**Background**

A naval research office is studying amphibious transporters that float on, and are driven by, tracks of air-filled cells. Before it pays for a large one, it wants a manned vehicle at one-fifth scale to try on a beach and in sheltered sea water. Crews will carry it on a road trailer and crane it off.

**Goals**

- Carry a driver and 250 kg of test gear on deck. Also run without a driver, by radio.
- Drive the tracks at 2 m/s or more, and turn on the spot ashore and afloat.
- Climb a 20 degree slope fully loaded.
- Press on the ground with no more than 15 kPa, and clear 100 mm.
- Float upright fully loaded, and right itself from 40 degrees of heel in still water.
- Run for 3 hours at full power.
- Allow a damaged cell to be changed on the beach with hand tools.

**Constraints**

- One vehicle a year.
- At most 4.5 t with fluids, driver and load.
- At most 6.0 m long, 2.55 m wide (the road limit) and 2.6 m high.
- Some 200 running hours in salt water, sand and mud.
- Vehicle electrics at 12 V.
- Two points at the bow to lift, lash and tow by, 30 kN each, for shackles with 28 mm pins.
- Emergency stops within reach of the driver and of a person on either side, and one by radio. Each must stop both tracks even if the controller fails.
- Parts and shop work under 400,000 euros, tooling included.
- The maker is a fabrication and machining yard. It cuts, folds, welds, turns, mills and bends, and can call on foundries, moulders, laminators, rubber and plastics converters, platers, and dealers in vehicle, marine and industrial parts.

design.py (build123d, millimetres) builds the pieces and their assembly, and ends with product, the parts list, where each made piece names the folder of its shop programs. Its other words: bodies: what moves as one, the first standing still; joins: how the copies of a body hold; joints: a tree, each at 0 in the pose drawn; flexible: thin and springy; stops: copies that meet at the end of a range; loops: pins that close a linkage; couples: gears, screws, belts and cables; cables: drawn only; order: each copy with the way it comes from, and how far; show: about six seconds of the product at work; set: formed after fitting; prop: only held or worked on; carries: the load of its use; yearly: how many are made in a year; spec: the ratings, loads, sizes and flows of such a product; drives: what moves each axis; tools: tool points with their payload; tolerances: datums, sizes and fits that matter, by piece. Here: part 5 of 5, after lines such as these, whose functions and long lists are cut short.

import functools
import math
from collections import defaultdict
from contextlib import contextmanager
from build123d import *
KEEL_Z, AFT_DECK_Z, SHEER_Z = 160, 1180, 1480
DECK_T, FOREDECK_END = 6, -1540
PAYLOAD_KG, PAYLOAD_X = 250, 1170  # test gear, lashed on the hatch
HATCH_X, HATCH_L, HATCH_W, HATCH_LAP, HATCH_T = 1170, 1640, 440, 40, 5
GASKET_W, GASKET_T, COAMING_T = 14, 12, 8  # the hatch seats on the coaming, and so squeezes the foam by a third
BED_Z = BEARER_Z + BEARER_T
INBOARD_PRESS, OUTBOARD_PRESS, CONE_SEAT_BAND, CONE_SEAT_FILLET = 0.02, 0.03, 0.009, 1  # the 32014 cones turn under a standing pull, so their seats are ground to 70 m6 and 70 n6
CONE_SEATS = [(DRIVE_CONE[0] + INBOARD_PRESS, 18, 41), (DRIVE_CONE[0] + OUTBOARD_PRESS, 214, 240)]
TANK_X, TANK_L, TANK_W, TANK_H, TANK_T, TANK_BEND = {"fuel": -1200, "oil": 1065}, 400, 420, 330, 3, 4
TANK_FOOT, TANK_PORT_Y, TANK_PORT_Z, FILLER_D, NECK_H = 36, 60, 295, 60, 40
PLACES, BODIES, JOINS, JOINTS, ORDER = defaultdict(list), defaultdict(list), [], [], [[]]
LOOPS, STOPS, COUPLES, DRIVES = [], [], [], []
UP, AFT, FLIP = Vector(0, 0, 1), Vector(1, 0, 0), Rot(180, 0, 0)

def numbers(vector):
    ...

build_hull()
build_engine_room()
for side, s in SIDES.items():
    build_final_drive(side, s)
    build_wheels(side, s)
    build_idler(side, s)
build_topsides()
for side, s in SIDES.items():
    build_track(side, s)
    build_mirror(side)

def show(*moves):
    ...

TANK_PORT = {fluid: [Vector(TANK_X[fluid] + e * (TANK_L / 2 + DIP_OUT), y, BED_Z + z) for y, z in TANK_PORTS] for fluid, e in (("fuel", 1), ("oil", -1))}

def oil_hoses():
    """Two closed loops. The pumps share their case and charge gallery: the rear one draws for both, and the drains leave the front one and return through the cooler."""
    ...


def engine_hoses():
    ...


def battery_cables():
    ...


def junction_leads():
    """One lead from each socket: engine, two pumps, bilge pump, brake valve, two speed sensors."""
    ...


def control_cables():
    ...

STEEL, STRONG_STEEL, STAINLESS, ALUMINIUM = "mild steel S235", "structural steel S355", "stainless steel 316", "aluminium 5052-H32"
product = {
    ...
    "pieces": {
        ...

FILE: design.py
        **{name: {"bought": f"{standard} {name.split()[-1]}", "material": STAINLESS, "finish": STAINLESS}
           for name, standard in (("Bolt M8x20", "ISO4017"), ("Bolt M6x10", "ISO4017"), ("Screw M8x20", "ISO4762"))},
    },
    "bodies": dict(BODIES),
    "joins": JOINS,
    "joints": JOINTS,
    "stops": STOPS,
    "loops": LOOPS,
    "couples": COUPLES,
    "drives": DRIVES,
    "tools": [{"on": "Hatch-1", "at": [PAYLOAD_X, 0, AFT_DECK_Z + DECK_T + COAMING_T + HATCH_T], "payload_kg": PAYLOAD_KG}],
    "carries": [{"on": ["Hatch-1"], "newtons": round(9.81 * PAYLOAD_KG)}, {"on": ["Seat-1"], "newtons": 1000}],
    # Supply. 12 V from the battery (100 Ah) and the alternator (60 A), through the 300 A fuse and the master switch to the starter: 35 mm2, returning by the earth stud.
    #   From the engine's outlet, fused at 20 A, two cores of 2.5 mm2 feed the control board: 12 V, fused again at 15 A. The board makes 5 V, 0.2 A, for its controller and the receiver.
    # Stop. The coil of the board's relay lies in series with a 0.5 A fuse, the break contacts of the port, the starboard and the driver's button, and the receiver's two stop contacts,
    #   which open on the transmitter's stop and 0.5 s after the signal is lost. The relay feeds pumps, brake valve, fuel solenoid and starter relay,
    #   so any of them centres both swashplates, sets both brakes and stops the engine, whatever the controller and its switches do.
    # Loom to the junction box, and from there one lead each:
    #   port and starboard pump: an ahead and an astern solenoid, 1.2 A, on Q1 to Q4, and the oil's temperature on an input; brake valve: 1.5 A on Q5;
    #   engine: fuel solenoid 1 A on Q6, starter relay 0.3 A on Q7, and speed, coolant temperature and oil pressure on inputs; two speed sensors: 12 V, on inputs;
    #   bilge pump: 2.5 A, live while the master switch is on, behind a 4 A fuse that also feeds the speed sensors, with its own level switch; its high-water contact on an input.
    # Helm: 5 V, each track's lever on an analogue input, the key on an input, and the stop button's contact, in one lead. With the key off, the receiver commands.
    # Receiver: 5 V and a serial input.
    "cables": [*oil_hoses(), *engine_hoses(), *battery_cables(), *junction_leads(), *control_cables()],
    "order": ORDER[0],
    "tolerances": {"Drive shaft": {"features": [{"at": [0, d / 2, (z0 + z1) / 2], "size": [-CONE_SEAT_BAND, CONE_SEAT_BAND], "ra": 0.8} for d, z0, z1 in CONE_SEATS]}},
    "show": show((12, -15, -15), (6, -15, 15), (6, 15, -15)),
    "spec": {"grams": 4_000_000, "volts": 12,
             "flows": [{"of": "diesel", "bar": 0, "in": [TANK_X["fuel"], 0, BED_Z + TANK_H + NECK_H - 5], "out": numbers(TANK_PORT["fuel"][0] - 5 * AFT), "bore": 8}]},
}
